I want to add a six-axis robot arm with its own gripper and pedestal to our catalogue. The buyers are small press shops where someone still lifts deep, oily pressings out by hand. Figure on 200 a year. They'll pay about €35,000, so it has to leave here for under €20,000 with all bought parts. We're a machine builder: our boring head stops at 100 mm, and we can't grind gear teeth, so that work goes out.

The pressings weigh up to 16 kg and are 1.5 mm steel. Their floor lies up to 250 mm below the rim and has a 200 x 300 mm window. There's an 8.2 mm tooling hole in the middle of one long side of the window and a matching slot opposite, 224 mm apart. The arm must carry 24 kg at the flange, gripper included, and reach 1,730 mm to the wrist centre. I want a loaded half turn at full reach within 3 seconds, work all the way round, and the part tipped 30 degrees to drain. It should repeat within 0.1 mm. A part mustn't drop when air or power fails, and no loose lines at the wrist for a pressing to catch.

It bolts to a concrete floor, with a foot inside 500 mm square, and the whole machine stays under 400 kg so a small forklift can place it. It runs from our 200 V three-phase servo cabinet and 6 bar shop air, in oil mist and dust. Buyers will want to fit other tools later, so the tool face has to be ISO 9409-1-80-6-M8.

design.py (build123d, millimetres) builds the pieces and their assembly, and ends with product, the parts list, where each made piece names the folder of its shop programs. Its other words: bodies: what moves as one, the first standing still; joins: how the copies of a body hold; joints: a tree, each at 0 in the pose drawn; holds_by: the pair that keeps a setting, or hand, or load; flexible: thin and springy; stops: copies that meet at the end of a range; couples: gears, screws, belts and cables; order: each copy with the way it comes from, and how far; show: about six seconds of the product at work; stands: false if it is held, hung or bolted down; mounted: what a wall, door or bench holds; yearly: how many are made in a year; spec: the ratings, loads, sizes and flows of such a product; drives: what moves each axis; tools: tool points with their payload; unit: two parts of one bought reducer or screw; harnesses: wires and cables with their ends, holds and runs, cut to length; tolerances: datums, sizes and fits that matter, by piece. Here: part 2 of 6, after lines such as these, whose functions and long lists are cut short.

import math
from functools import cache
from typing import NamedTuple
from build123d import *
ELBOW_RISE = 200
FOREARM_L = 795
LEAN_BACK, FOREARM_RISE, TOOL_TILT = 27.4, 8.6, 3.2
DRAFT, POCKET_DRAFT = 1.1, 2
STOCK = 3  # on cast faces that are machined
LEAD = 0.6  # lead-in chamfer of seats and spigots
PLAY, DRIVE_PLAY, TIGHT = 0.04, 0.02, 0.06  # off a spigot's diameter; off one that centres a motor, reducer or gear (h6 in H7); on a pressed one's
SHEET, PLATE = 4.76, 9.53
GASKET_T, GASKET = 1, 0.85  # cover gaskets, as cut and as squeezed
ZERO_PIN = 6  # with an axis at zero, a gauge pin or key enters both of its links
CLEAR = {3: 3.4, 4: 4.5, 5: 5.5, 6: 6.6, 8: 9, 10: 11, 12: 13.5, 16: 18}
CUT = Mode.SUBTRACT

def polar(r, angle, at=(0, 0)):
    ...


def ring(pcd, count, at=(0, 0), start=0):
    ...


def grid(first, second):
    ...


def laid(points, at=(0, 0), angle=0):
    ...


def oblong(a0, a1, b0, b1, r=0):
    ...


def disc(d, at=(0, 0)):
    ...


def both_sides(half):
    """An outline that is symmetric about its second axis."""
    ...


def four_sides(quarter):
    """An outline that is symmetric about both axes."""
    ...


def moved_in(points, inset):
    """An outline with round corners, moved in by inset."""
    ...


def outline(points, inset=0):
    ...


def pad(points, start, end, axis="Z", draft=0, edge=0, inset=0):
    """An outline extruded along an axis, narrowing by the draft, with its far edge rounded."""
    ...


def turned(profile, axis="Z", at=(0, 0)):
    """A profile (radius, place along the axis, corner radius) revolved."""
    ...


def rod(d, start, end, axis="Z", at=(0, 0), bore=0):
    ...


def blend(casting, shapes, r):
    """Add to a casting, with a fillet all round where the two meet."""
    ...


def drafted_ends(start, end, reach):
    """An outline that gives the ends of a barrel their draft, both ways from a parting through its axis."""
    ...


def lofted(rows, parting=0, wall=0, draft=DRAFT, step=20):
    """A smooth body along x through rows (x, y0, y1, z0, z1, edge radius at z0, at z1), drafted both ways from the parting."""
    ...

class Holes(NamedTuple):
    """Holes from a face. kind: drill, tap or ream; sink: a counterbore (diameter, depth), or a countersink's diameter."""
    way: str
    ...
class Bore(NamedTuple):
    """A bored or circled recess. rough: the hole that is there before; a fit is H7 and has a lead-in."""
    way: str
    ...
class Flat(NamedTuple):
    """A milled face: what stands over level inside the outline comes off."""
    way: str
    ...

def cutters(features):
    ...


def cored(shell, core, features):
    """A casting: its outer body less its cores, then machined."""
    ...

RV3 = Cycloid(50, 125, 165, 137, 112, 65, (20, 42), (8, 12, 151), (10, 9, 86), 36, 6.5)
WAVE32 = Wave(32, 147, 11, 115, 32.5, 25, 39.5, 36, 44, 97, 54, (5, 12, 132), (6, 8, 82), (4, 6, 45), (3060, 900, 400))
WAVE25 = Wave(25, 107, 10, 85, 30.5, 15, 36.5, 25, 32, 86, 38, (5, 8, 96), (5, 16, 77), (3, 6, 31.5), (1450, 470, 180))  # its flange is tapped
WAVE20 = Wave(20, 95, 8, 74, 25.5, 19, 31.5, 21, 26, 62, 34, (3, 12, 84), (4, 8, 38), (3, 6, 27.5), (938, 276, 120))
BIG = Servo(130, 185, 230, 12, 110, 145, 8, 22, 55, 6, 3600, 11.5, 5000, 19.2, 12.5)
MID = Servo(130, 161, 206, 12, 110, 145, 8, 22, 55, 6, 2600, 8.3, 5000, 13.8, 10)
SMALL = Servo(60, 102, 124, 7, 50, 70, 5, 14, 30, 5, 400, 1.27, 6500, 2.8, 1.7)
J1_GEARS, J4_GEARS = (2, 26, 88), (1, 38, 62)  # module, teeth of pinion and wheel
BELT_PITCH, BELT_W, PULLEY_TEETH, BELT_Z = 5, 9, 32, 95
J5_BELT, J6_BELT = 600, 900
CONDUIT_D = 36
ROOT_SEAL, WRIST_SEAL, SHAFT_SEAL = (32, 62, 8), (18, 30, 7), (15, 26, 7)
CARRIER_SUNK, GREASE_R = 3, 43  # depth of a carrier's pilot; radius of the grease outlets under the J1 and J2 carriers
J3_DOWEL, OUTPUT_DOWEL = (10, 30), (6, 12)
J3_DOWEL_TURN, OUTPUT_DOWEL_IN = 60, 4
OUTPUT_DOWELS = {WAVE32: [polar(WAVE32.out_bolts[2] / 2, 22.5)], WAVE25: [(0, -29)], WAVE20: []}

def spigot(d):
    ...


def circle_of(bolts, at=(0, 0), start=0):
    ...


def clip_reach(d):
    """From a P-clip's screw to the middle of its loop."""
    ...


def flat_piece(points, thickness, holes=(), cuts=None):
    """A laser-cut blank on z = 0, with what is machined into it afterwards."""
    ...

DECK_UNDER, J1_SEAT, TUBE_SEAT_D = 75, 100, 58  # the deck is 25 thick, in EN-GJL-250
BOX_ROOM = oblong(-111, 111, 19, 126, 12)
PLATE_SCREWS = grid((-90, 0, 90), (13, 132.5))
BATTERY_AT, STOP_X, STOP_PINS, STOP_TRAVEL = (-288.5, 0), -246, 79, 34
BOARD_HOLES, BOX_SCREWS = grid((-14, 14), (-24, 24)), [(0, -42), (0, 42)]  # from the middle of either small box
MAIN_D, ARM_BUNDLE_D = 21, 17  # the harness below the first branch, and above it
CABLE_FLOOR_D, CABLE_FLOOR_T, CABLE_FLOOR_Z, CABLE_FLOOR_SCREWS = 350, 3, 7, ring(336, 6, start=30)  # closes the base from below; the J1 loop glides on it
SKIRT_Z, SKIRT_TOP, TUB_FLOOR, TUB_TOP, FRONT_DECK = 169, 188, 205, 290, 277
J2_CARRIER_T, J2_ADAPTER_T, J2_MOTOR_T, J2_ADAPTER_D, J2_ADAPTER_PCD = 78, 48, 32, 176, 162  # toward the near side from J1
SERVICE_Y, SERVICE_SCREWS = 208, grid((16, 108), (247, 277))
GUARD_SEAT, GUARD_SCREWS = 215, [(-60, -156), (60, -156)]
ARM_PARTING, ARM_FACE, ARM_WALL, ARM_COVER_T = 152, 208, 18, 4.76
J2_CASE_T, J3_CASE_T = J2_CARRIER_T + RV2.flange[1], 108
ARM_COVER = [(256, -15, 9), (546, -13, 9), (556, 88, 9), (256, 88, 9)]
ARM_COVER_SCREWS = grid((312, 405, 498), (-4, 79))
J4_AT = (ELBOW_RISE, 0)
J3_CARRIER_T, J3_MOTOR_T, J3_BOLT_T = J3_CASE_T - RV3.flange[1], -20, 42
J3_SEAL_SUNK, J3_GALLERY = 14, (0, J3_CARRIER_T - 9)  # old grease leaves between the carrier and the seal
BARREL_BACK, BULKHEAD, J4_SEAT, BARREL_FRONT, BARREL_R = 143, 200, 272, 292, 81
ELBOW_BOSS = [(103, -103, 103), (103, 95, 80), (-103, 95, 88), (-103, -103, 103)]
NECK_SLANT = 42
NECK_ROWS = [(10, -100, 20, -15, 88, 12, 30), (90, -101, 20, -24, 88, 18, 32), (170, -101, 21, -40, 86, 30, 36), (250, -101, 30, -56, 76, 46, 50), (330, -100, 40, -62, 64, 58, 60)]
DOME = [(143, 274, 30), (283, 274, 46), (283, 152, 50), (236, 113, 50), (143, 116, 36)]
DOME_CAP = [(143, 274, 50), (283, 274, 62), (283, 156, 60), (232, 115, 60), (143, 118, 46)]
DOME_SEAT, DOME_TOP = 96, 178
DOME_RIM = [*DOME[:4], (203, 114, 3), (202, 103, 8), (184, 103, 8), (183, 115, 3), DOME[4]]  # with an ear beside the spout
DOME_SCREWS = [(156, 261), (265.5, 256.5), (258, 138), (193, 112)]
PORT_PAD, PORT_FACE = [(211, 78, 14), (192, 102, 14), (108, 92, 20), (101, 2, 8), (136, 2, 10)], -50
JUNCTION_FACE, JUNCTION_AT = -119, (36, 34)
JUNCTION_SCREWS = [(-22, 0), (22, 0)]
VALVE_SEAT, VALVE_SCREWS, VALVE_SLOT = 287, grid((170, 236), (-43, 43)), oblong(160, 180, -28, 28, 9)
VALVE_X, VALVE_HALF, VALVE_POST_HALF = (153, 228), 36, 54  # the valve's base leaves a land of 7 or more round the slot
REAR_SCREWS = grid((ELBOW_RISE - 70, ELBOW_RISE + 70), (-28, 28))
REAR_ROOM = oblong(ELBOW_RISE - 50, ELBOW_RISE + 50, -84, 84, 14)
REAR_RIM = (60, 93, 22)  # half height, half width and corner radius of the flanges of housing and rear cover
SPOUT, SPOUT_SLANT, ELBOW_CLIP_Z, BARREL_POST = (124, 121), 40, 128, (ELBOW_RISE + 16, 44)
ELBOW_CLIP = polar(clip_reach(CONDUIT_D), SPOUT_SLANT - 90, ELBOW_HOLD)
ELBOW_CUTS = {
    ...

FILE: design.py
    "junction face": Flat("-X", JUNCTION_FACE, oblong(-18, 90, -15, 80), 5),
    "junction threads": Holes("-X", JUNCTION_FACE, laid(JUNCTION_SCREWS, JUNCTION_AT), 6, 14, "tap"),
    "valve seat": Flat("+Y", VALVE_SEAT, oblong(150, 256, -VALVE_POST_HALF - 4, VALVE_POST_HALF + 4), 4),
    "valve slot": Flat("+Y", ELBOW_RISE + 48, VALVE_SLOT, VALVE_SEAT - ELBOW_RISE - 48),
    "valve threads": Holes("+Y", VALVE_SEAT, VALVE_SCREWS, 5, 12, "tap"),
    "J3 grease gallery": Holes("-Y", -102, [J3_GALLERY], 9, 78, through=True),
    "J3 grease outlet": Holes("-Y", -102, [J3_GALLERY], 10, 11, "tap", pitch=1),
}


def neck(wall=0):
    return lofted(NECK_ROWS, wall=wall, step=32).rotate(Axis.Z, NECK_SLANT)


@cache
def elbow_shell():
    with BuildPart() as shell:
        add(neck() & pad(oblong(0, BARREL_FRONT - 2, -120, 262), -100, 100))
        blend(shell, [pad(ELBOW_BOSS, 0, z, draft=DRAFT, edge=4) for z in (J3_CASE_T - 3, J3_MOTOR_T + 2)], 10)
        add(pad(disc(170), 0, J3_MOTOR_T - STOCK, draft=DRAFT))
        blend(shell, [pad(oblong(JUNCTION_FACE - 4, -60, -14, 86, 5), 0, z, draft=DRAFT, edge=3) for z in (76, -8)], 6)
        blend(shell, [pad(laid(oblong(-21, 21, -14, 40, 8), (-36, -119), -FOREARM_RISE), 0, z, draft=DRAFT, edge=2) for z in (10, -14)], 6)  # lug for the shipping brace
        barrel = turned([(0, BARREL_BACK - 5), (84, BARREL_BACK - 5), (84, BARREL_BACK + 6, 2), (BARREL_R + 1, BARREL_BACK + 9, 3), (BARREL_R - 1.5, BARREL_FRONT + 5), (0, BARREL_FRONT + 5)], "X", J4_AT)
        add(barrel & pad(drafted_ends(BARREL_BACK - 4.5, BARREL_FRONT + 4.5, 90), 100, 300, "Y"))
        add(pad(DOME_RIM, 0, DOME_SEAT + STOCK, draft=DRAFT, inset=-2))
        add(pad([(169, 60, 12), (208, 63, 12), (215, 125, 6), (175, 125, 6)], 0, 88, draft=POCKET_DRAFT, edge=5))  # step under the dome
        blend(shell, pad(oblong(BARREL_BACK - 4, BULKHEAD + 20, ELBOW_RISE - 60, ELBOW_RISE + 60, 16), 0, -92, draft=DRAFT, edge=12), 3)  # bulge over the J4 motor, as wide as its frame and plugs need
        add(pad(oblong(156, 192, 154, 238, 18), -88, -96, draft=POCKET_DRAFT, edge=3))  # oval boss on it
        rim = laid(four_sides([(REAR_RIM[0] + 1, REAR_RIM[1] + 1, REAR_RIM[2])]), J4_AT)
        flange = [rim[0], (ELBOW_RISE + REAR_RIM[0] + 3, 0), *rim[1:3], (ELBOW_RISE - REAR_RIM[0] - 3, 0), rim[3]]
        add(pad(flange, BARREL_BACK - 6, BARREL_BACK + 12, "X") & pad(drafted_ends(BARREL_BACK - 4.8, BARREL_BACK + 10, 100), 100, 300, "Y"))
        for x in sorted({p[0] for p in VALVE_SCREWS}):
            post = laid(four_sides([(16, VALVE_POST_HALF, 15)]), (x, 0))
            add(pad([post[0], (x + 17.2, 0), *post[1:3], (x - 17.2, 0), post[3]], 250, VALVE_SEAT + 4, "Y") & pad(drafted_ends(240, VALVE_SEAT + 3.9, 60), 100, 300, "X"))
        blend(shell, pad(PORT_PAD, 0, PORT_FACE - STOCK, draft=DRAFT), 3)
        blend(shell, pad(disc(24, ELBOW_CLIP), 60, ELBOW_CLIP_Z, draft=POCKET_DRAFT), 6)
        add([pad(laid(oblong(90, 113, -10, 10, 4), angle=197), 0, z, draft=DRAFT, edge=2) for z in (96, -8)])  # lug on the rim
        add(pad(oblong(269, 285, ELBOW_RISE - 46, ELBOW_RISE + 46, 5), 0, -82, draft=DRAFT, edge=3))  # pad for the J4 zero slot
        add(pad(oblong(111, 149, 31, 55, 12), 40, 91, draft=DRAFT, edge=2))  # pad for the casting's number
    return shell.part


def elbow_core(prints=1):
    """The cable room behind the bulkhead, the hollow neck, the window under the dome, the gear room in front, and the J3 hub."""
    with BuildPart() as core:
        add(neck(8) & pad([(112, -20), (262, 100), (262, 190), (163, 190), (163, 104), (100, 104), (100, 55)], -100, 100))
        add(pad(DOME, DOME_SEAT + STOCK + prints, 30, inset=12, edge=6))
        add(rod(2 * BARREL_R - 8, BULKHEAD - STOCK, 300, "X", J4_AT), mode=CUT)
        add(pad(REAR_ROOM, BARREL_BACK - 5 - prints, BULKHEAD - STOCK, "X"))
        add(rod(132, BARREL_BACK - 5 - prints, BULKHEAD - STOCK, "X", J4_AT))
        add(turned([(0, BULKHEAD + 10), (54, BULKHEAD + 10, 4), (54, BARREL_FRONT + 5 + prints), (0, BARREL_FRONT + 5 + prints)], "X", J4_AT))
        far = [(0, J3_MOTOR_T - 4 - prints), (51, J3_MOTOR_T - 4 - prints), (53, J3_MOTOR_T - STOCK), (51.3, J3_BOLT_T - STOCK, 3), (22, J3_BOLT_T - STOCK)]
        land = J3_CARRIER_T + CARRIER_SUNK + STOCK
        near = [(21, land), (64, land, 2), (66, 8, 5), (85, 8, 5), (87.5, J3_CASE_T - 3), (84.5, J3_CASE_T + prints), (0, J3_CASE_T + prints)]
        add(turned(far + near) - pad(oblong(-12, 12, -95, -58), 0, J3_CARRIER_T + 0.5, draft=DRAFT, edge=4))  # a web carries the grease gallery
    return core.part


def make_elbow_housing():
    return cored(elbow_shell(), elbow_core(), ELBOW_CUTS)


COVER_WALL, COVER_FLANGE = 4.5, 6
DOME_CUTS = {
    "joint face": Flat("-Z", DOME_SEAT + GASKET, oblong(100, 290, 90, 280), STOCK + GASKET),
    "screw holes": Holes("-Z", DOME_SEAT + GASKET, DOME_SCREWS, CLEAR[4], COVER_FLANGE - GASKET, through=True),
}


def dome_spout(wall=0):
    arch = [(-26 + wall, DOME_SEAT - STOCK - wall), (26 - wall, DOME_SEAT - STOCK - wall), (24 - wall, DOME_TOP - 4 - wall, 23 - wall), (-24 + wall, DOME_TOP - 4 - wall, 23 - wall)]
    return pad(arch, -wall, 90 - wall, "X").moved(Pos(*SPOUT) * Rot(0, 0, SPOUT_SLANT))


def dome_shell():
    with BuildPart() as shell:
        add(pad(DOME_RIM, DOME_SEAT - STOCK, DOME_SEAT + COVER_FLANGE, draft=POCKET_DRAFT, edge=1.5))
        blend(shell, pad(DOME_CAP, DOME_SEAT, DOME_TOP, draft=10.5, edge=16, inset=6), 2.5)
        blend(shell, dome_spout(), 3)
        add(pad(disc(15, (141, 169)), DOME_SEAT - STOCK, DOME_SEAT + 16, draft=POCKET_DRAFT, edge=2))  # boss behind the spout
    return shell.part


def dome_core():
    return pad(DOME_CAP, DOME_SEAT - 4, DOME_TOP - COVER_WALL, draft=10.5, edge=12, inset=10) + dome_spout(4)


def make_dome():
    return cored(dome_shell(), dome_core(), DOME_CUTS)


REAR_END, REAR_FLANGE = 52, 10
SPOT_FACE_D, REAR_SEAT = 11, 8.5  # the screws' heads lie on spot faces, so far behind the housing
REAR_BOX = oblong(ELBOW_RISE - 57, ELBOW_RISE + 57, -91, 91, 20)
SIDE_PANEL, PANEL_SEAT, PANEL_T = oblong(60, 120, ELBOW_RISE - 36, ELBOW_RISE + 36, 9), 88, 1.9
PANEL_SCREWS = grid((69, 111), (ELBOW_RISE - 27, ELBOW_RISE + 27))
REAR_COVER_CUTS = {
    "joint face": Flat("+X", BARREL_BACK - GASKET, oblong(ELBOW_RISE - 90, ELBOW_RISE + 90, -97, 97), STOCK + GASKET),
    "screw holes": Holes("+X", BARREL_BACK - GASKET, REAR_SCREWS, CLEAR[5], REAR_FLANGE - GASKET, through=True),
    "screw seats": Holes("-X", BARREL_BACK - REAR_FLANGE, REAR_SCREWS, SPOT_FACE_D, REAR_FLANGE - REAR_SEAT - 0.5, "plunge", True),
    "panel seat": Flat("+Z", PANEL_SEAT, SIDE_PANEL, 3),
    "panel threads": Holes("+Z", PANEL_SEAT, PANEL_SCREWS, 3, 4.5, "tap", True),
}


def rear_cover_shell():
    rim = BARREL_BACK + STOCK
    with BuildPart() as shell:
        add(pad(disc(160, J4_AT), rim, 113, "X", DRAFT, 8))
        add([pad(disc(15, spot), 105, BARREL_BACK, "X", POCKET_DRAFT) for spot in REAR_SCREWS], mode=CUT)
        add(pad(disc(168, J4_AT), rim, BARREL_BACK - REAR_FLANGE, "X", POCKET_DRAFT, 1.5))
        add(pad(REAR_BOX, rim, REAR_END, "X", DRAFT, 11))
        add(pad(laid(four_sides([REAR_RIM]), J4_AT), rim, BARREL_BACK - REAR_FLANGE + 2, "X", POCKET_DRAFT, 1))
        add(pad(oblong(ELBOW_RISE - 21, ELBOW_RISE + 21, -94, -76, 5), rim, REAR_END - 1, "X", DRAFT, 3))  # rib along the far side
    return shell.part


def rear_cover_core():
    rim = BARREL_BACK + STOCK + 1
    with BuildPart() as core:
        add(pad(disc(148, J4_AT), rim, 118, "X", DRAFT, 4))
        add([rod(25, 110, rim, "X", spot) for spot in REAR_SCREWS], mode=CUT)
        add(pad(REAR_BOX, rim, REAR_END + COVER_WALL, "X", DRAFT, 7, inset=5.5))
    return core.part


def make_rear_cover():
    return cored(rear_cover_shell(), rear_cover_core(), REAR_COVER_CUTS)


# ---------------------------------------------------------------- forearm, its covers and the wrist body
ROOT, ROOT_WALL = J4_SEAT + WAVE32.out_z - FOREARM_L, 12  # the J4 output's face
ARCH_SLOPE, TIP_R, TIP = 13.4, 58, 63
RIM, RIM_WALL, TRAY, FORK, FORK_BACK, FORK_FACE_D = 88, 9.5, 62, 52, -150, 130
SCREW_INSET, SCREW_BOSS_R = 8, 7.5  # each cover screw has a boss inside the rim
NEAR_COVER_Z, FAR_COVER_Z, COVER_LUG = 131, -113, 4
ARCH = [*laid([(TIP, -TIP_R, TIP_R), (TIP, TIP_R, TIP_R), (-300, TIP_R, 300)], angle=-ARCH_SLOPE), (-460, 126, 56), (-496, 80, 30)]
NEAR_ARCH = [(-496, -15, 26), (-437, -15, 80), *laid([(-322, -TIP_R, 180)], angle=-ARCH_SLOPE), *ARCH]
FAR_ARCH = [(-496, 12, 16), *laid([(-304, -TIP_R, 200)], angle=-ARCH_SLOPE), *ARCH]
ARCH_SCREWS = [(-464, 109), (-364, 122), (-269, 118), (-189, 102), (-108, 82), (-28, 64), (52, 14), (46, -27), (-51, -32), (-143, -14), (-232, 9), (-323, 19), (-414, -4), (-490, 30)]
ROOT_ROWS = [(-484, -73, 73, -73, 73, 70, 70), (-442, -39, 82, -68, 68, 57, 57), (-407, -16, 90, -62, 62, 50, 50), (-372, 3, 96, -56, 56, 43, 43), (-336, 19, 100, -50, 50, 37, 37)]
WRIST_MOTOR_T, SLIDE_T, BLOCK_SEAT = 74, 6.35, 64
J5_SEAT, J5_SCREW_SEAT, J5_TURN = 58, 69, -7.5  # the J5 reducer is too wide for the tray, and seats on the cheek's inner face
J5_SPAN, J6_SPAN = ((length - PULLEY_TEETH * BELT_PITCH) / 2 for length in (J5_BELT, J6_BELT))
BELT_RUNS = {1: (polar(-J5_SPAN, -ARCH_SLOPE), -ARCH_SLOPE), -1: (polar(-J6_SPAN, -11), -11)}  # near and far side: the motor's place, the belt's direction
MOTOR_WINDOW, SLIDE_SCREWS, BLOCK_SCREWS = oblong(-49, 36, -34, 34, 3), grid((-57, 44), (-22, 22)), grid([66], (-10, 10))
REAR_WINDOW = oblong(-478, -432, 26, 88, 14)
# The root bolts go in on a long straight driver: five from under the arch, three through the fork's back wall. Rubber plugs close these holes.
# On the built robot a torque ratchet turns those three through the rear windows, its head in a well before them: with the covers off
# and the plugs in the dome undone, the forearm comes off whole, with wrist, motors and belts
RATCHET_WELL, WELL_END = oblong(12, 60, -46, 46, 10), -440
ROOT_BOLTS, ROOT_PILOT, ACCESS_D = circle_of(WAVE32.out_bolts), 3.5, 12
ACCESS = {"low": ([p for p in ROOT_BOLTS if p[0] < -1], -414, 60, -465), "side": ([p for p in ROOT_BOLTS if abs(p[0]) < 1], -345, 129, -444),
          "high": ([p for p in ROOT_BOLTS if p[0] > 1], -142, 35, -160)}  # bolts, mouth, depth, place of the plugs
J5_ZERO_R, J5_ZERO_PIN, FOREARM_EARTH = 53, 4, (-400, 40)
PLUG_WINDOW = oblong(-284, -244, 34, 92, 12)
TOOL_LINES_D, SENSOR_LINES_D = 7, 5
POST_SPOTS = [(-330, clip_reach(TOOL_LINES_D)), (-135, clip_reach(TOOL_LINES_D)), (-92, clip_reach(TOOL_LINES_D))]  # along the arch
FOREARM_POSTS = laid(POST_SPOTS, angle=-ARCH_SLOPE)
TIE_BAR, UNION_POST = (-420, 32), (-392, 88)
ARCH_BEADS = [(-161, 96), (-264, 5), (56, -17)]  # cast across the top, the underside and the tip


@cache
def rim_screws(side):
    middle = outline(NEAR_ARCH if side > 0 else FAR_ARCH, SCREW_INSET).outer_wire()
    return [tuple(round(v, 1) for v in tuple(middle.closest_points(Vector(spot))[0])[:2]) for spot in ARCH_SCREWS]


def forearm_side_cuts(side, name):
    way, run = "+Z" if side > 0 else "-Z", BELT_RUNS[side]
    return {
        f"{name} rim": Flat(way, side * RIM, oblong(-500, TIP + 4, -63, 130)),
        f"{name} slide seat": Flat(way, side * WRIST_MOTOR_T, laid(oblong(-68, 55, -34, 34, 9), *run), RIM - WRIST_MOTOR_T),
        f"{name} block seat": Flat(way, side * BLOCK_SEAT, laid(oblong(56, 78, -22, 22, 9), *run)),
        f"{name} cover threads": Holes(way, side * RIM, rim_screws(side), 4, 10, "tap"),
        f"{name} slide threads": Holes(way, side * WRIST_MOTOR_T, laid(SLIDE_SCREWS, *run), 5, 13, "tap"),
        f"{name} block threads": Holes(way, side * BLOCK_SEAT, laid(BLOCK_SCREWS, *run), 4, 11, "tap"),
    }


FOREARM_CUTS = {
    **forearm_side_cuts(1, "near"),
    "screw face": Bore("+Z", RIM, (0, 0), WAVE25.case_bolts[2], RIM - J5_SCREW_SEAT, 76, False),
    "screw seats": Holes("+Z", RIM, circle_of(WAVE25.case_bolts, start=J5_TURN), 9.5, RIM - J5_SCREW_SEAT - 0.5, "plunge", True),
    "reducer pilot": Bore("+Z", J5_SCREW_SEAT, (0, 0), WAVE25.body, J5_SCREW_SEAT - J5_SEAT + STOCK + 1, 76),
    "reducer screws": Holes("+Z", J5_SCREW_SEAT, circle_of(WAVE25.case_bolts, start=J5_TURN), CLEAR[5], J5_SCREW_SEAT - J5_SEAT, through=True),
    "reducer seat": Bore("-Z", J5_SEAT - 7, (0, 0), FORK_FACE_D, 7, WAVE25.body, False),
    "earth thread": Holes("+Z", TRAY, [FOREARM_EARTH], 5, TRAY - FORK, "tap", True),
    "post threads": Holes("+Z", TRAY, [*FOREARM_POSTS, UNION_POST], 5, TRAY - FORK, "tap", True),
    "tie post hole": Holes("+Z", TRAY, [TIE_BAR], CLEAR[5], TRAY - FORK, through=True),
    **forearm_side_cuts(-1, "far"),
    "bearing mouth": Bore("-Z", -RIM, (0, 0), 98, RIM - TRAY, 76, False),
    "bearing seat": Bore("-Z", -TRAY, (0, 0), 95, TRAY - FORK + STOCK + 1, 76),
    "inner face": Bore("+Z", 7 - FORK, (0, 0), FORK_FACE_D, 7, 95, False),
    "J5 zero hole": Holes("-Z", -TRAY, [(-J5_ZERO_R, 0)], J5_ZERO_PIN, TRAY - FORK, "ream", True),
    "J4 zero slot": Flat("-Z", -70, oblong(ROOT - 12, ROOT + 12, -ZERO_PIN / 2, ZERO_PIN / 2, ZERO_PIN / 2), 5),
    "root face": Flat("-X", ROOT - ROOT_PILOT, disc(150), 5),
    "root pilot": Bore("-X", ROOT - ROOT_PILOT, (0, 0), WAVE32.out_d, ROOT_PILOT, 50),
    "seal seat": Bore("-X", ROOT, (0, 0), *ROOT_SEAL[1:], 50),
    "cable bore": Bore("-X", ROOT + ROOT_SEAL[2], (0, 0), 58, ROOT_WALL + STOCK + 1 - ROOT_SEAL[2], 50, False),
    "root bolts": Holes("-X", ROOT, ROOT_BOLTS, CLEAR[6], ROOT_WALL + STOCK, through=True),
    "dowel hole": Holes("-X", ROOT, OUTPUT_DOWELS[WAVE32], OUTPUT_DOWEL[0], OUTPUT_DOWEL[1] - OUTPUT_DOWEL_IN, "ream"),  # blind, so that the dowel is captive
    "back face": Bore("+X", ROOT + ROOT_WALL + STOCK, (0, 0), 94, STOCK, 58, False),
    "side access mouths": Holes("+X", ACCESS["side"][1], ACCESS["side"][0], 22, 67),
    **{f"{name} access holes": Holes("+X", mouth, spots, ACCESS_D, depth, through=True) for name, (spots, mouth, depth, _) in ACCESS.items()},
}


@cache
def forearm_shell():
    with BuildPart() as shell:
        add([pad(arch, 0, side * (RIM + STOCK), draft=DRAFT) for side, arch in ((1, NEAR_ARCH), (-1, FAR_ARCH))])
        blend(shell, lofted(ROOT_ROWS, step=25), 10)
        add(turned([(0, ROOT - 7), (74, ROOT - 7), (74, -481, 2), (0, -479)], "X") & pad(drafted_ends(ROOT - 6.5, 0, 80), -80, 80, "Y"))
        add([pad(disc(14, spot), 0, z, draft=DRAFT, edge=3) for spot in ARCH_BEADS for z in (TRAY - 2, 2 - TRAY)])
        for side, arch in ((1, NEAR_ARCH), (-1, FAR_ARCH)):
            bosses = [pad(disc(2 * SCREW_BOSS_R, spot), side * (TRAY - 1), side * (RIM + 5), draft=DRAFT) for spot in rim_screws(side)]
            bosses += [pad(disc(FORK_FACE_D + 34), TRAY - 2, J5_SCREW_SEAT + STOCK, draft=30)] * (side > 0)
            add(pad(arch, side * (RIM + 4), side * TRAY, draft=DRAFT, edge=2, inset=RIM_WALL - 0.3) - bosses, mode=CUT)
            add(pad(laid(oblong(-65, 52, -31, 31, 8), *BELT_RUNS[side]), side * (TRAY - 1), side * (WRIST_MOTOR_T + STOCK), draft=DRAFT))
            add(pad(laid(oblong(59, 74, -18, 18, 5), *BELT_RUNS[side]), side * (TRAY - 1), side * (BLOCK_SEAT + STOCK), draft=DRAFT))
    return shell.part


def forearm_cores(prints=1):
    """The motor room with its windows, and the gap of the fork."""
    top, wall = RIM + STOCK + prints, ROOT + ROOT_WALL + 2.5
    with BuildPart() as room:
        add(pad(FAR_ARCH, -FORK, FORK, inset=9) & pad(laid(oblong(-600, FORK_BACK - 26, -200, 200), angle=-ARCH_SLOPE), -FORK - 1, FORK + 1))
        add(pad(oblong(-520, wall, -50, 150), -60, 60), mode=CUT)
        add(turned([(0, ROOT - 7 - prints), (25, ROOT - 7 - prints), (25, wall), (49, wall), (49, -470, 4), (30, -466, 4), (27, -438, 6), (12, -418), (0, -418)], "X"))
        add(pad(RATCHET_WELL, wall, WELL_END, "X", edge=5))
        for side in (1, -1):
            add(pad(laid(MOTOR_WINDOW, *BELT_RUNS[side]), 0, side * top))
            add(pad(REAR_WINDOW, 0, side * top))
        add(pad(PLUG_WINDOW, 0, -top))
    with BuildPart() as gap:
        add(pad(oblong(FORK_BACK, TIP + 22 + prints, -FORK, FORK, 16), -70 - prints, 70 + prints, "Y").rotate(Axis.Z, -ARCH_SLOPE))
        add(pad(disc(108), -FORK - 1, STOCK - FORK, draft=20), mode=CUT)
        add([rod(76, -top, top), rod(FORK_FACE_D - 2, 0, J5_SEAT - STOCK)])
    return room.part, gap.part


def make_forearm():
    return cored(forearm_shell(), forearm_cores(), FOREARM_CUTS)


def arch_cover_cuts(side):
    inside, outside = ("-Z", "+Z")[::side]
    return {
        "joint face": Flat(inside, side * (RIM + GASKET), oblong(-500, TIP + 4, -63, 130), STOCK + GASKET),
        "screw holes": Holes(inside, side * (RIM + GASKET), rim_screws(side), CLEAR[4], COVER_LUG + 2 - GASKET, through=True),
        "screw seats": Holes(outside, side * (RIM + COVER_LUG + 2), rim_screws(side), 9, 1.5, "plunge", True),
    }


def arch_cover_casting(side):
    """The outer body, with a scallop at each screw, and the core."""
    arch, top = (NEAR_ARCH, NEAR_COVER_Z) if side > 0 else (FAR_ARCH, FAR_COVER_Z)
    edge = outline(arch).outer_wire()
    with BuildPart() as shell:
        add(pad(arch, side * (RIM - STOCK), top, draft=DRAFT, edge=4, inset=1.6))
        for spot in rim_screws(side):
            out = edge.closest_points(Vector(spot))[0] - Vector(spot)
            scallop = laid(oblong(-5.7, 16, -5.7, 5.7, 5.7), spot, math.degrees(math.atan2(out.Y, out.X)))
            add(pad(scallop, top + side, side * (RIM + COVER_LUG + 1.5), draft=DRAFT), mode=CUT)
    room = pad(arch, side * (RIM - 4), top - side * COVER_WALL, draft=DRAFT, edge=3, inset=1.6 + COVER_WALL)
    return shell.part, room - [pad(disc(20, spot), top, side * (RIM - 5), draft=DRAFT) for spot in rim_screws(side)]


def make_near_cover(side=1):
    return cored(*arch_cover_casting(side), arch_cover_cuts(side))


def make_far_cover():
    return make_near_cover(-1)


# The wrist body joins the fork to the tool flange. A wall parts the mitre gears' grease room from the dry way of the tool lines,
# and a port at the back, in line with the flange's bore, lets a finger lead them round the corner
WRIST_HALF, WRIST_R, J6_SEAT, WRIST_BORE, GEAR_FLOOR = 46, 48, -69, 58, -18
J5_LINER_D, J6_LINER_D, WRIST_PORT, WRIST_PORT_D, OUTPUT_SCREW_SEAT = 22, 19, (0, 6), 40, -4
J5_OUTPUT = J5_SEAT - WAVE25.out_z
OUTPUT_SCREWS = [(x, y) for x, y in circle_of(WAVE25.out_bolts) if abs(x) > WRIST_PORT_D / 2 and y > GEAR_FLOOR]  # the eight that clear neck and port
TRUNNION_SCREWS = [polar(33.5, angle) for angle in (68, 90, 112, 225, 270, 315)]
WRIST_GREASE_X, WRIST_GREASE_AT = 45, (-31, 0)
WRIST_FACE = oblong(-56, 56, -56, 66, 12)
WRIST_CUTS = {
    "near face": Flat("+Z", WRIST_HALF, WRIST_FACE, 4),
    "output pilot": Bore("+Z", WRIST_HALF, (0, 0), WAVE25.out_d, WRIST_HALF - J5_OUTPUT),
    "liner seat": Bore("+Z", J5_OUTPUT, (0, 0), J5_LINER_D, 23),
    "output screws": Holes("+Z", J5_OUTPUT, OUTPUT_SCREWS, CLEAR[5], J5_OUTPUT - OUTPUT_SCREW_SEAT, through=True),
    "dowel hole": Holes("+Z", J5_OUTPUT, [(x, -y) for x, y in OUTPUT_DOWELS[WAVE25]], OUTPUT_DOWEL[0], OUTPUT_DOWEL[1] - OUTPUT_DOWEL_IN, "ream"),
    "far face": Flat("-Z", -WRIST_HALF, WRIST_FACE, 4),
    "gear room": Bore("-Z", -WRIST_HALF, (0, 0), WRIST_BORE, WRIST_HALF + GEAR_FLOOR),
    "screw seats": Holes("-Z", -WRIST_HALF, OUTPUT_SCREWS, 9.5, WRIST_HALF + OUTPUT_SCREW_SEAT - 0.5, "plunge", True),
    "trunnion threads": Holes("-Z", -WRIST_HALF, TRUNNION_SCREWS, 4, 12, "tap"),
    "J5 zero hole": Holes("-Z", -WRIST_HALF, [(0, J5_ZERO_R)], J5_ZERO_PIN, 8, "ream"),
    "neck face": Flat("-Y", J6_SEAT, disc(104), 4),
    "reducer pilot": Bore("-Y", J6_SEAT, (0, 0), WAVE20.body, 27, 50),
    "mitre room": Bore("-Y", J6_SEAT + 27, (0, 0), WRIST_BORE + 1, GEAR_FLOOR - J6_SEAT - 27, 0, False),
    "seal seat": Bore("-Y", GEAR_FLOOR, (0, 0), *WRIST_SEAL[1:]),
    "tube hole": Bore("-Y", GEAR_FLOOR + WRIST_SEAL[2], (0, 0), 23, 7, 0, False),
    "reducer threads": Holes("-Y", J6_SEAT, circle_of(WAVE20.case_bolts, start=15), 3, 10, "tap"),
    "J6 zero slot": Flat("-Y", J6_SEAT + 6, oblong(46, 58, -ZERO_PIN / 2, ZERO_PIN / 2, ZERO_PIN / 2), 6),
    "port face": Flat("+Y", WRIST_R + 1, disc(60, WRIST_PORT)),
    "cable port": Bore("+Y", WRIST_R + 1, WRIST_PORT, WRIST_PORT_D, WRIST_R + 9, 0, False),
    **{name: Holes(way, x, [WRIST_GREASE_AT], 10, 17, "tap", True, pitch=1) for name, way, x in (("grease inlet", "+X", WRIST_GREASE_X), ("grease outlet", "-X", -WRIST_GREASE_X))},
}


def wrist_shell():
    with BuildPart() as shell:
        add(rod(2 * WRIST_R, -WRIST_HALF - 4, WRIST_HALF + 4))
        add([pad(oblong(40, J5_ZERO_R + 5, -WRIST_HALF - 8, -32, 3), 0, x, "X", POCKET_DRAFT, 2) for x in (7, -7)])  # lug of the zero hole
        add(pad([p[::-1] for p in drafted_ends(-WRIST_HALF - STOCK, WRIST_HALF + STOCK, 50)], -70, 70, "Y"), mode=Mode.INTERSECT)
        add(turned([(0, J6_SEAT - 4), (48.5, J6_SEAT - 4), (48.5, -62, 2), (46, -59.5, 3), (43.5, -36, 20), (36, 0), (0, 0)], "Y"))
        add(rod(WRIST_PORT_D + 14, 0, WRIST_R + 6, "Y", WRIST_PORT))
        add([pad(disc(22, WRIST_GREASE_AT), 0, x, "X", POCKET_DRAFT, 1) for x in (WRIST_GREASE_X, -WRIST_GREASE_X)])
        add(pad([p[::-1] for p in drafted_ends(J6_SEAT - STOCK, WRIST_R + 1 + STOCK, 50)], -50, 50), mode=Mode.INTERSECT)
    return shell.part


def wrist_core(prints=1):
    """The gear rooms, and the cable port."""
    with BuildPart() as core:
        add(rod(52, -WRIST_HALF - 4 - prints, GEAR_FLOOR - STOCK))
        add(rod(51, J6_SEAT - 4 - prints, GEAR_FLOOR - STOCK, "Y"))
        add(rod(WRIST_PORT_D - 2 * STOCK, -5, WRIST_R + 5 + prints, "Y", WRIST_PORT))
    return core.part


def make_wrist_body():
    return cored(wrist_shell(), wrist_core(), WRIST_CUTS)


# ---------------------------------------------------------------- gears, tubes and shafts
# The J1 gears run in their reducer's grease. The J4 gears and the mitre pair each run in a bath of fluid grease, with inlet and outlet:
# lip seals close these rooms on the cable tubes and the bevel shaft, and the faces of their motor, reducers, trunnion and flange are set in liquid gasket
KEY_TOP = {22: 13.5, 14: 9}  # ISO 773 keys: from the shaft's axis to the key's back
J1_GEAR_Z, J1_GEAR_SCREWS = 200, (5, 6, 98)
# Off each gear's ground teeth, by module. The centres may close by 0.19 at J1 and 0.14 at J4; fits, runout and position take 0.14 and 0.11 at worst
BACKLASH = {J1_GEARS[0]: 0.07, J4_GEARS[0]: 0.05}
J1_GEAR = [(31, 3.5), (35, 3.5), (35, LEAD), (35 + LEAD, 0), (90, 0), (90, 16), (42.5, 16), (42.5, 24), (40.01, 24), (40.01, 34 - LEAD), (40 - LEAD, 34), (31, 34)]
J4_GEAR = [(18, 0), (27, 0), (27, LEAD - 3), (27 + LEAD, -3), (29, -3), (29, 0), (32, 0), (32, 10), (18, 10)]
J1_PINION = [(11, 0), (28, 0), (28, 20), (21, 20), (21, 40), (11 + LEAD, 40), (11, 40 - LEAD)]
J4_PINION = [(7, 0), (20, 0), (20, 12), (14, 12), (14, 22), (7 + LEAD, 22), (7, 22 - LEAD)]
J1_GEAR_CUTS = {"screw holes": Holes("+Z", 16, circle_of(J1_GEAR_SCREWS), CLEAR[5], 16, through=True)}
J4_GEAR_CUTS = {"screw holes": Holes("+Z", 10, circle_of(WAVE32.in_bolts), CLEAR[4], 10, through=True)}
J1_PINION_CUTS = {"set screw": Holes("+X", 21, [(0, 31)], 6, 11, "tap", True)}
J4_PINION_CUTS = {"set screw": Holes("+X", 14, [(0, 17)], 4, 8, "tap", True)}
J1_TUBE = [(25.5, DECK_UNDER - 6), (31.5, DECK_UNDER - 6), (31.5, DECK_UNDER), ((TUBE_SEAT_D + TIGHT) / 2, DECK_UNDER), ((TUBE_SEAT_D + TIGHT) / 2, J1_SEAT),
           (27.5, J1_SEAT + 4), (27.5, 245), (26.7, 247), (25.5, 247), (23.81, 245), (23.81, DECK_UNDER - 4)]
J4_TUBE = [(15.5, -3), (18.8, -3), (18.8, 0), ((34 + TIGHT) / 2, 0), ((34 + TIGHT) / 2, 10), (ROOT_SEAL[0] / 2, 12), (ROOT_SEAL[0] / 2, 105), (15.4, 107), (15, 107), (14.29, 105.5), (14.29, -1.5)]
J5_LINER = [(9.8, -10), (10.5, -10), (J5_LINER_D / 2 + 0.04, -9), (J5_LINER_D / 2 + 0.04, 0), (12, 0), (12, 66), (11, 66), (9, 63), (9, -9)]

J6_LINER = [(8.5, -1.5), (11.9, -1.5), (11.9, 0), (J6_LINER_D / 2 + 0.02, 0), (J6_LINER_D / 2 + 0.02, 4.5), (WRIST_SEAL[0] / 2, 6), (WRIST_SEAL[0] / 2, 80.5), (8.4, 82), (8, 82), (7.5, 81), (7.5, -0.5)]
J2_ADAPTER_H = J2_ADAPTER_T - J2_MOTOR_T
J2_ADAPTER = [(BIG.pilot / 2, 0), (J2_ADAPTER_D / 2 - LEAD, 0), (spigot(J2_ADAPTER_D) / 2, LEAD), (spigot(J2_ADAPTER_D) / 2, J2_ADAPTER_H),
              (BIG.pilot / 2 + LEAD, J2_ADAPTER_H), (BIG.pilot / 2, J2_ADAPTER_H - LEAD)]
J2_ADAPTER_CUTS = {
    "motor threads": Holes("+Z", J2_ADAPTER_H, ring(BIG.pcd, 4, start=45), 8, J2_ADAPTER_H, "tap", True),
    "screw holes": Holes("+Z", J2_ADAPTER_H, ring(J2_ADAPTER_PCD, 4, start=-15), CLEAR[6], J2_ADAPTER_H, through=True, sink=(11, 7)),
}
SHAFT_SEAL_Z, SHAFT_BEARINGS, CIRCLIP_Z, HUB_END = -5, (3, 20), 29, 33  # from the wrist body's far face
SEAL_R, SEAL_BACK = SHAFT_SEAL[1] / 2, SHAFT_SEAL_Z + SHAFT_SEAL[2]
TRUNNION = [(SEAL_R + LEAD, SHAFT_SEAL_Z), (WRIST_BORE / 2 - LEAD, SHAFT_SEAL_Z), ((WRIST_BORE - PLAY) / 2, SHAFT_SEAL_Z + LEAD), ((WRIST_BORE - PLAY) / 2, 0), (37.5 - LEAD, 0), (37.51, LEAD),
            (37.51, 16), (40.5, 16), (40.5, 20), (21, 20), (21, HUB_END), (16 + LEAD, HUB_END), (16, HUB_END - LEAD), (16, SHAFT_BEARINGS[0]), (12, SHAFT_BEARINGS[0]),
            (12, SEAL_BACK), (SEAL_R, SEAL_BACK), (SEAL_R, SHAFT_SEAL_Z + LEAD)]
TRUNNION_GROOVE = 33.7, CIRCLIP_Z, CIRCLIP_Z + 1.3  # DIN 472, 32
TRUNNION_CUTS = {"screw holes": Holes("+Z", 20, [(x, -y) for x, y in TRUNNION_SCREWS], CLEAR[4], 20, through=True)}
BEVEL_SHAFT = [(0, -26), (6.4, -26), (6.99, -25.4), (6.99, -6), (7.48, -4.8), (7.48, 1), (7.505, 2), (7.505, SHAFT_BEARINGS[0] + 9), (9, SHAFT_BEARINGS[0] + 9),
               (9, SHAFT_BEARINGS[1]), (7.505, SHAFT_BEARINGS[1]), (7.505, 33.5), (6.99, 34), (6.99, 55.4), (6.4, 56), (0, 56)]  # the bearing passes clear over the seal's track, which is hardened and plunge ground
SHAFT_KEYS, KEY_L = (-15.5, 43), 16
BEVEL_SHAFT_CUTS = {f"keyseat {k + 1}": Flat("+X", KEY_TOP[14] - 5, oblong(-2.5, 2.5, z - KEY_L / 2, z + KEY_L / 2, 2.5)) for k, z in enumerate(SHAFT_KEYS)}
PULLEY_OD, GROOVE_W, GROOVE_DEPTH = 49.79, 3.3, 2.2  # HTD 5M, 32 teeth
HOLLOW_PULLEY = [(WAVE25.bore / 2, 0), (WAVE25.in_d / 2, 0), (WAVE25.in_d / 2, LEAD - 5), (WAVE25.in_d / 2 + LEAD, -5), (PULLEY_OD / 2, -5), (PULLEY_OD / 2, 6), (WAVE25.bore / 2, 6)]
HOLLOW_PULLEY_CUTS = {"screw holes": Holes("+Z", 6, circle_of(WAVE25.in_bolts), CLEAR[3], 6, through=True)}
BELT_GROOVE = oblong(PULLEY_OD / 2 - GROOVE_DEPTH, PULLEY_OD / 2 + 4, -GROOVE_W / 2, GROOVE_W / 2, GROOVE_W / 2)
FLANGE_D, FLANGE_RECESS, RECESS_FLOOR, FLANGE_FACE, TOOL_PCD = 100, 50, 6, 12, 80
TOOL_BOLTS, TOOL_DOWEL = ring(TOOL_PCD, 6, start=30), [polar(TOOL_PCD / 2, 60)]
TOOL_DOWEL_IN, KNOCK_OUT_D = 8, 5  # the dowel is captive between the floor of its hole in the flange and a step in the tool plate
LINER_SEAT = RECESS_FLOOR + J6_LINER[0][1]
TOOL_FLANGE = [(J6_LINER_D / 2, 0), (WAVE20.out_d / 2, 0), (WAVE20.out_d / 2, LEAD - 2), (WAVE20.out_d / 2 + LEAD, -2), (FLANGE_D / 2, -2), (FLANGE_D / 2, FLANGE_FACE - LEAD), (FLANGE_D / 2 - LEAD, FLANGE_FACE),
               (FLANGE_RECESS / 2 + LEAD, FLANGE_FACE), (FLANGE_RECESS / 2, FLANGE_FACE - LEAD), (FLANGE_RECESS / 2, RECESS_FLOOR), (12.5, RECESS_FLOOR), (12.5, LINER_SEAT), (J6_LINER_D / 2, LINER_SEAT)]
TOOL_FLANGE_CUTS = {
    "screw holes": Holes("+Z", RECESS_FLOOR, circle_of(WAVE20.out_bolts), CLEAR[4], RECESS_FLOOR, through=True, sink=9.2),
    "tool threads": Holes("+Z", FLANGE_FACE, TOOL_BOLTS, 8, FLANGE_FACE + 2, "tap", True),
    "dowel hole": Holes("+Z", FLANGE_FACE, TOOL_DOWEL, 8, TOOL_DOWEL_IN, "ream"),
    "J6 zero slot": Flat("+Z", -2.5, oblong(48, 60, -ZERO_PIN / 2, ZERO_PIN / 2, ZERO_PIN / 2), FLANGE_FACE + 2.5),
}
RING_R, RING_H = (FLANGE_RECESS - PLAY) / 2, 11.5  # centres the gripper in the flange's recess
CENTRING_RING = [(19.05, 0), (RING_R - LEAD, 0), (RING_R, LEAD), (RING_R, RING_H - LEAD), (RING_R - LEAD, RING_H), (19.05, RING_H)]


def round_piece(profile, cuts=None, less=()):
    with BuildPart() as piece:
        add(turned(profile))
        if cuts:
            add([*cutters(cuts), *less], mode=CUT)
    return piece.part


def tooth_gaps(module, teeth, width):
    """The gaps between involute teeth of 20 degrees; a tooth lies on +x."""
    pitch, pressure = module * teeth / 2, math.radians(20)
    base, root = pitch * math.cos(pressure), pitch - 1.25 * module

    def flank(r, hand):
        roll = math.acos(min(base / r, 1))
        half = (math.pi / 2 * module - BACKLASH[module]) / (2 * pitch) + math.tan(pressure) - pressure - math.tan(roll) + roll
        return polar(r, hand * (180 / teeth - math.degrees(half)))

    radii = pitch - 0.8 * module, pitch, pitch + 1.2 * module
    with BuildPart() as gap:
        with BuildSketch():
            with BuildLine():
                for hand in (1, -1):
                    ThreePointArc(*(flank(r, hand) for r in radii))
                floor = flank(radii[0], 1)[1] - 0.16 * module
                Polyline(flank(radii[0], 1), (root, floor), (root, -floor), flank(radii[0], -1))
                Line(flank(radii[2], 1), flank(radii[2], -1))
            make_face()
        extrude(amount=width)
    return [gap.solid().moved(Rot(0, 0, (k + 0.5) * 360 / teeth)) for k in range(teeth)]


def keyway(servo, start, end):
    return pad(oblong(0, KEY_TOP[servo.shaft] + 0.3, -servo.key / 2, servo.key / 2), start, end)


def make_j1_gear():
    return round_piece(J1_GEAR, J1_GEAR_CUTS, tooth_gaps(J1_GEARS[0], J1_GEARS[2], 16))


def make_j1_pinion():
    return round_piece(J1_PINION, J1_PINION_CUTS, [*tooth_gaps(*J1_GEARS[:2], 20), keyway(MID, 0, 40)])


def make_j4_gear():
    return round_piece(J4_GEAR, J4_GEAR_CUTS, tooth_gaps(J4_GEARS[0], J4_GEARS[2], 10))


def make_j4_pinion():
    return round_piece(J4_PINION, J4_PINION_CUTS, [*tooth_gaps(*J4_GEARS[:2], 12), keyway(SMALL, 0, 22)])


def make_j1_tube():
    return round_piece(J1_TUBE)


def make_j4_tube():
    return round_piece(J4_TUBE)


def make_j5_liner():
    return round_piece(J5_LINER)


def make_j6_liner():
    return round_piece(J6_LINER)


def make_j2_adapter():
    return round_piece(J2_ADAPTER, J2_ADAPTER_CUTS)


def make_trunnion():
    return round_piece(TRUNNION, TRUNNION_CUTS, [rod(*TRUNNION_GROOVE)])


def make_bevel_shaft():
    return round_piece(BEVEL_SHAFT, BEVEL_SHAFT_CUTS)


def belt_grooves(start, end):
    groove = pad(BELT_GROOVE, start, end)
    return [groove.moved(Rot(0, 0, k * 360 / PULLEY_TEETH)) for k in range(PULLEY_TEETH)]


def make_hollow_pulley():
    return round_piece(HOLLOW_PULLEY, HOLLOW_PULLEY_CUTS, belt_grooves(-5, 6))


def make_tool_flange():
    return round_piece(TOOL_FLANGE, TOOL_FLANGE_CUTS)


def make_centring_ring():
    return round_piece(CENTRING_RING)


SLIDE_BLANK = oblong(-66, 53, -32, 32, 8), SLIDE_T, [disc(SMALL.pilot - 0.8), *(oblong(u - 4.75, u + 4.75, v - 2.75, v + 2.75, 2.75) for u, v in SLIDE_SCREWS)]
SLIDE_CUTS = {
    "motor pilot": Bore("-Z", 0, (0, 0), SMALL.pilot, SLIDE_T + 0.5, SMALL.pilot - 0.8),
    "motor threads": Holes("-Z", 0, ring(SMALL.pcd, 4, start=45), 5, SLIDE_T, "tap", True),
}
BLOCK_X, BLOCK_W, BLOCK_L, BLOCK_H = BLOCK_SCREWS[0][0], 12.7, 32, 19.05
TENSION_Z = WRIST_MOTOR_T + SLIDE_T / 2 - BLOCK_SEAT
BLOCK_CUTS = {
    "screw holes": Holes("+Z", BLOCK_H, BLOCK_SCREWS, CLEAR[4], BLOCK_H, through=True),
    "tension thread": Holes("+X", BLOCK_X + BLOCK_W / 2, [(0, TENSION_Z)], 4, BLOCK_W, "tap", True),
}


def make_motor_slide():
    return flat_piece(*SLIDE_BLANK, SLIDE_CUTS)


def make_tension_block():
    return flat_piece(oblong(BLOCK_X - BLOCK_W / 2, BLOCK_X + BLOCK_W / 2, -BLOCK_L / 2, BLOCK_L / 2), BLOCK_H, cuts=BLOCK_CUTS)


# ---------------------------------------------------------------- sheet pieces, boxes and boards
THIN, BEND_R = 3.04, 4
SOCKETS, SOCKET_SCREWS, AIR_INLET, GREASE_DRAIN = grid((56, 0, -56), [76]), grid((-16, 16), (-41.5, 41.5)), (-95, 45), (95, 45)  # size 10 B housings
CONNECTOR_BLANK = oblong(-122, 122, 7, 139, 4), SHEET, [*(disc(CLEAR[5], p) for p in PLATE_SCREWS), *(laid(oblong(-18, 18, -33, 33, 2), at) for at in SOCKETS)]
CONNECTOR_CUTS = {
    "socket threads": Holes("+Z", SHEET, [p for at in SOCKETS for p in laid(SOCKET_SCREWS, at)], 4, SHEET, "tap", True),
    "fitting threads": Holes("+Z", SHEET, [AIR_INLET, GREASE_DRAIN], 16, SHEET, "tap", True, pitch=1),
}
STOP_T = 15.5  # faced, to run under the shoulder screws' heads
# In an overrun each shoulder tears and folds the web beyond its slot: 2 x 12 x 2.6 mm at 470 MPa, the least for S355, is 29 kN, and 2050 J over 70 mm. Arm, load and
# rotor bring 1205 J at full reach and speed, and a drive that stays at its peak 720 J more. With plate of 630 MPa, the most for S355, the lower arm bears 136 MPa, four fifths of its yield.
# The slider is renewed afterwards. The turret's lug passes over its apron. Length, web and apron
STOP_NOSE, STOP_APRON, CRUSH_T, CRUSH_L = 11, 5.5, 2.6, 70
WEB_END = STOP_PINS + STOP_TRAVEL + 6 + CRUSH_L
STOP_HALF = WEB_END + 9
STOP_BLANK = oblong(-16, 47, -STOP_HALF, STOP_HALF, 8), STOP_T, []
STOP_CUTS = {"web": Flat("+Z", CRUSH_T, oblong(-6.2, 6.2, -WEB_END, WEB_END, 6.2), STOP_T - CRUSH_T)}
STOP_CUTS |= {f"{name} {feature}": cut for name, side in (("near", -1), ("far", 1)) for feature, cut in (
    ("apron", Flat("+Z", STOP_APRON, oblong(15, 58, *sorted((side * STOP_NOSE, side * (STOP_HALF + 10))), 5), STOP_T - STOP_APRON)),
    ("slot", Flat("+Z", -0.5, laid(oblong(-6.2, 6.2, -STOP_TRAVEL - 6, STOP_TRAVEL + 6, 6.2), (0, side * STOP_PINS)), CRUSH_T + 0.5)))}
BOLT_RING_BLANK = disc(102), SHEET, [disc(64)]  # spreads the J3 carrier bolts' 38 kN each to 85 MPa on the casting
BOLT_RING_CUTS = {"bolt holes": Holes("+Z", SHEET, circle_of(RV3.carrier_bolts), 10.5, SHEET, through=True)}
COIL_TRAY_T = 2  # keeps the tool lines' coil off the J5 pulley
COIL_TRAY_HALF = 49  # its edge follows the near cover's wall and screw bosses, so that no line slips past it
COIL_TRAY_SIDE = [(-70, COIL_TRAY_HALF, 20), (-58, COIL_TRAY_HALF, 2), (-42, 33, 12), (-26, COIL_TRAY_HALF, 2), (20, COIL_TRAY_HALF, 48)]
COIL_TRAY = [(-146, -14, 6), *((x, -y, r) for x, y, r in COIL_TRAY_SIDE), (41, -35, 3), (35, 39, 2), *COIL_TRAY_SIDE[::-1], (-146, 24, 6)]
COIL_TRAY_BLANK = COIL_TRAY, COIL_TRAY_T, [disc(26), *(disc(CLEAR[5], p) for p in POST_SPOTS[1:])]
SERVICE_BLANK = oblong(-8, 122, 235, 290, 7), THIN, [disc(CLEAR[5], p) for p in SERVICE_SCREWS]  # covers a seat for a user's equipment
ARM_COVER_BLANK = [(x + 0.4 * (1 if x < 400 else -1), y + 0.4 * (1 if y < 0 else -1), r) for x, y, r in ARM_COVER], ARM_COVER_T, []
ARM_COVER_CUTS = {"screw holes": Holes("+Z", ARM_COVER_T, ARM_COVER_SCREWS, CLEAR[4], ARM_COVER_T, through=True, sink=9)}
CASE_W, CASE_WALL, CASE_R, BATTERY_BOX, JUNCTION_BOX, LID_T = 101.6, 3.175, 4, (50.8, 60), (76.2, 65), 4.76  # depth and height of each box
LID_CUTS = {"screw holes": Holes("+Z", LID_T, BOX_SCREWS, CLEAR[5], LID_T, through=True, sink=11.3)}
BATTERY_LID_BLANK = oblong(-27, 40, -52, 52, 4), LID_T, []
JUNCTION_OUTLINE = oblong(-JUNCTION_BOX[0] / 2, JUNCTION_BOX[0] / 2, -CASE_W / 2, CASE_W / 2, CASE_R)
JUNCTION_LID_BLANK = JUNCTION_OUTLINE, LID_T, []
JUNCTION_BOX_CUTS = {"grommet hole": Holes("+X", JUNCTION_BOX[0] / 2, [(-20, 48 - GASKET)], 18, CASE_WALL, through=True)}
SPACER_BLANK = JUNCTION_OUTLINE, PLATE, []
SPACER_CUTS = {
    "screw holes": Holes("+Z", PLATE, laid(JUNCTION_SCREWS, angle=90), CLEAR[6], PLATE, through=True),
    "box threads": Holes("+Z", PLATE, BOX_SCREWS, 5, PLATE, "tap", True),
    "board threads": Holes("+Z", PLATE, BOARD_HOLES, 3, PLATE, "tap", True),
}
VALVE_FIXINGS, VALVE_PORTS = grid([194], (-24, 24)), grid([170], (-19, -7, 5, 18))
VALVE_PLATE_BLANK = oblong(149, 248, -52, 52, 4), PLATE, [VALVE_SLOT]
VALVE_GASKET = oblong(*VALVE_X, -VALVE_HALF, VALVE_HALF, 2), GASKET_T, [VALVE_SLOT, *(disc(CLEAR[4], p) for p in VALVE_FIXINGS)]
VALVE_PLATE_GASKET = VALVE_PLATE_BLANK[0], GASKET_T, [VALVE_SLOT, *(disc(CLEAR[5], p) for p in VALVE_SCREWS), *(disc(9, p) for p in VALVE_FIXINGS)]
SIDE_PANEL_BLANK = moved_in(SIDE_PANEL, 1), PANEL_T, [disc(CLEAR[3], p) for p in PANEL_SCREWS]
VALVE_PLATE_CUTS = {
    "screw holes": Holes("+Z", PLATE, VALVE_SCREWS, CLEAR[5], PLATE, through=True, sink=(10, 4)),
    "valve screws": Holes("+Z", PLATE, VALVE_FIXINGS, CLEAR[4], PLATE, through=True),
}
BOARD, BOARD_T, STANDOFF_H = oblong(-19, 19, -29, 29), 1.6, 10
GUARD_Y, GUARD_X, GUARD_WING, GUARD_TRAY = -218, (-124, 126), 58, 80
GUARD_HOLD, GUARD_SLANT, GUARD_POST = (95, 283), 70, (-87, 273)
GUARD_CLIP = polar(clip_reach(CONDUIT_D), GUARD_SLANT + 90, GUARD_HOLD)
BEND = BEND_R + THIN
GUARD_FACE = [(GUARD_X[0] + BEND, GUARD_SEAT + BEND), (108, GUARD_SEAT + BEND), (GUARD_X[1] - BEND, 252), (GUARD_X[1] - BEND, 298), (55, 321, 40), (34, 321, 20), (-3, TUB_TOP, 10), (GUARD_X[0] + BEND, TUB_TOP)]
GUARD_WINGS, GUARD_TRAY_X = ((226, TUB_TOP), (256, 298)), (-108, 100)
TIE_X, TIE_H, TIE_ACROSS, TIE_FOOT = MAIN_D / 2 + 1.5, 27, (-29, 16), 63  # this bracket holds a lined clip over the J1 tube
TIE_CLIP = (-clip_reach(MAIN_D), 17)
CABLE_FLOOR_BLANK = disc(CABLE_FLOOR_D), CABLE_FLOOR_T, [disc(CLEAR[5], p) for p in CABLE_FLOOR_SCREWS]  # wide holes let it grow when warm
PLATE_GASKET = CONNECTOR_BLANK[0], GASKET_T, [BOX_ROOM, *(disc(CLEAR[5], p) for p in PLATE_SCREWS)]
# One lies under each box's lid and one under its foot, round the board's standoffs and the battery lead
BATTERY_GASKET, JUNCTION_GASKET = ((oblong(-depth / 2, depth / 2, -CASE_W / 2, CASE_W / 2, CASE_R), GASKET_T, [oblong(-19, 19, -28, 28, 2), *(disc(CLEAR[5], p) for p in BOX_SCREWS), *lead])
                                   for (depth, _), lead in ((BATTERY_BOX, [disc(12, (11, 37))]), (JUNCTION_BOX, [])))
DOME_GASKET = DOME_RIM, GASKET_T, [moved_in(DOME_CAP, 10), *(disc(CLEAR[4], p) for p in DOME_SCREWS)]
REAR_GASKET = (laid(four_sides([(83, 24, 50), (REAR_RIM[0], 59, 2), REAR_RIM]), J4_AT), GASKET_T,
               [laid(four_sides([(67, 14, 50), (51, 45, 2), (50, 84, 14)]), J4_AT), *(disc(CLEAR[5], p) for p in REAR_SCREWS)])
NEAR_GASKET, FAR_GASKET = ((moved_in(arch, 1.7), GASKET_T, [moved_in(arch, SCREW_INSET + 5), *(disc(CLEAR[4], p) for p in rim_screws(side))]) for side, arch in ((1, NEAR_ARCH), (-1, FAR_ARCH)))
CONDUIT_Z, SPOUT_SEAL_T = ELBOW_CLIP_Z + CONDUIT_D / 2 + 1.5, 16  # three rubber blocks, slit to go round the bundle, fill the dome's spout; the conduit ends against them
SPOUT_SEAL_BLANK = both_sides([(23.8, DOME_SEAT + GASKET, 1), (21.8, DOME_TOP - 6.2, 20.8)]), SPOUT_SEAL_T, [disc(ARM_BUNDLE_D, (0, CONDUIT_Z))]


def make_plate_gasket():
    return flat_piece(*PLATE_GASKET)


def make_battery_gasket():
    return flat_piece(*BATTERY_GASKET)


def make_junction_gasket():
    return flat_piece(*JUNCTION_GASKET)


def make_dome_gasket():
    return flat_piece(*DOME_GASKET)


def make_rear_gasket():
    return flat_piece(*REAR_GASKET)


def make_near_gasket():
    return flat_piece(*NEAR_GASKET)


def make_far_gasket():
    return flat_piece(*FAR_GASKET)


def make_spout_seal():
    return flat_piece(*SPOUT_SEAL_BLANK)


def make_bolt_ring():
    return flat_piece(*BOLT_RING_BLANK, BOLT_RING_CUTS)


def make_coil_tray():
    return flat_piece(*COIL_TRAY_BLANK)


def make_cable_floor():
    return flat_piece(*CABLE_FLOOR_BLANK)


def make_valve_gasket():
    return flat_piece(*VALVE_GASKET)


def make_valve_plate_gasket():
    return flat_piece(*VALVE_PLATE_GASKET)


def make_side_panel():
    return flat_piece(*SIDE_PANEL_BLANK)


def make_connector_plate():
    return flat_piece(*CONNECTOR_BLANK, CONNECTOR_CUTS)


def make_stop_slider():
    return flat_piece(*STOP_BLANK, STOP_CUTS)


def make_service_plate():
    return flat_piece(*SERVICE_BLANK)


def make_arm_cover():
    return flat_piece(*ARM_COVER_BLANK, ARM_COVER_CUTS)
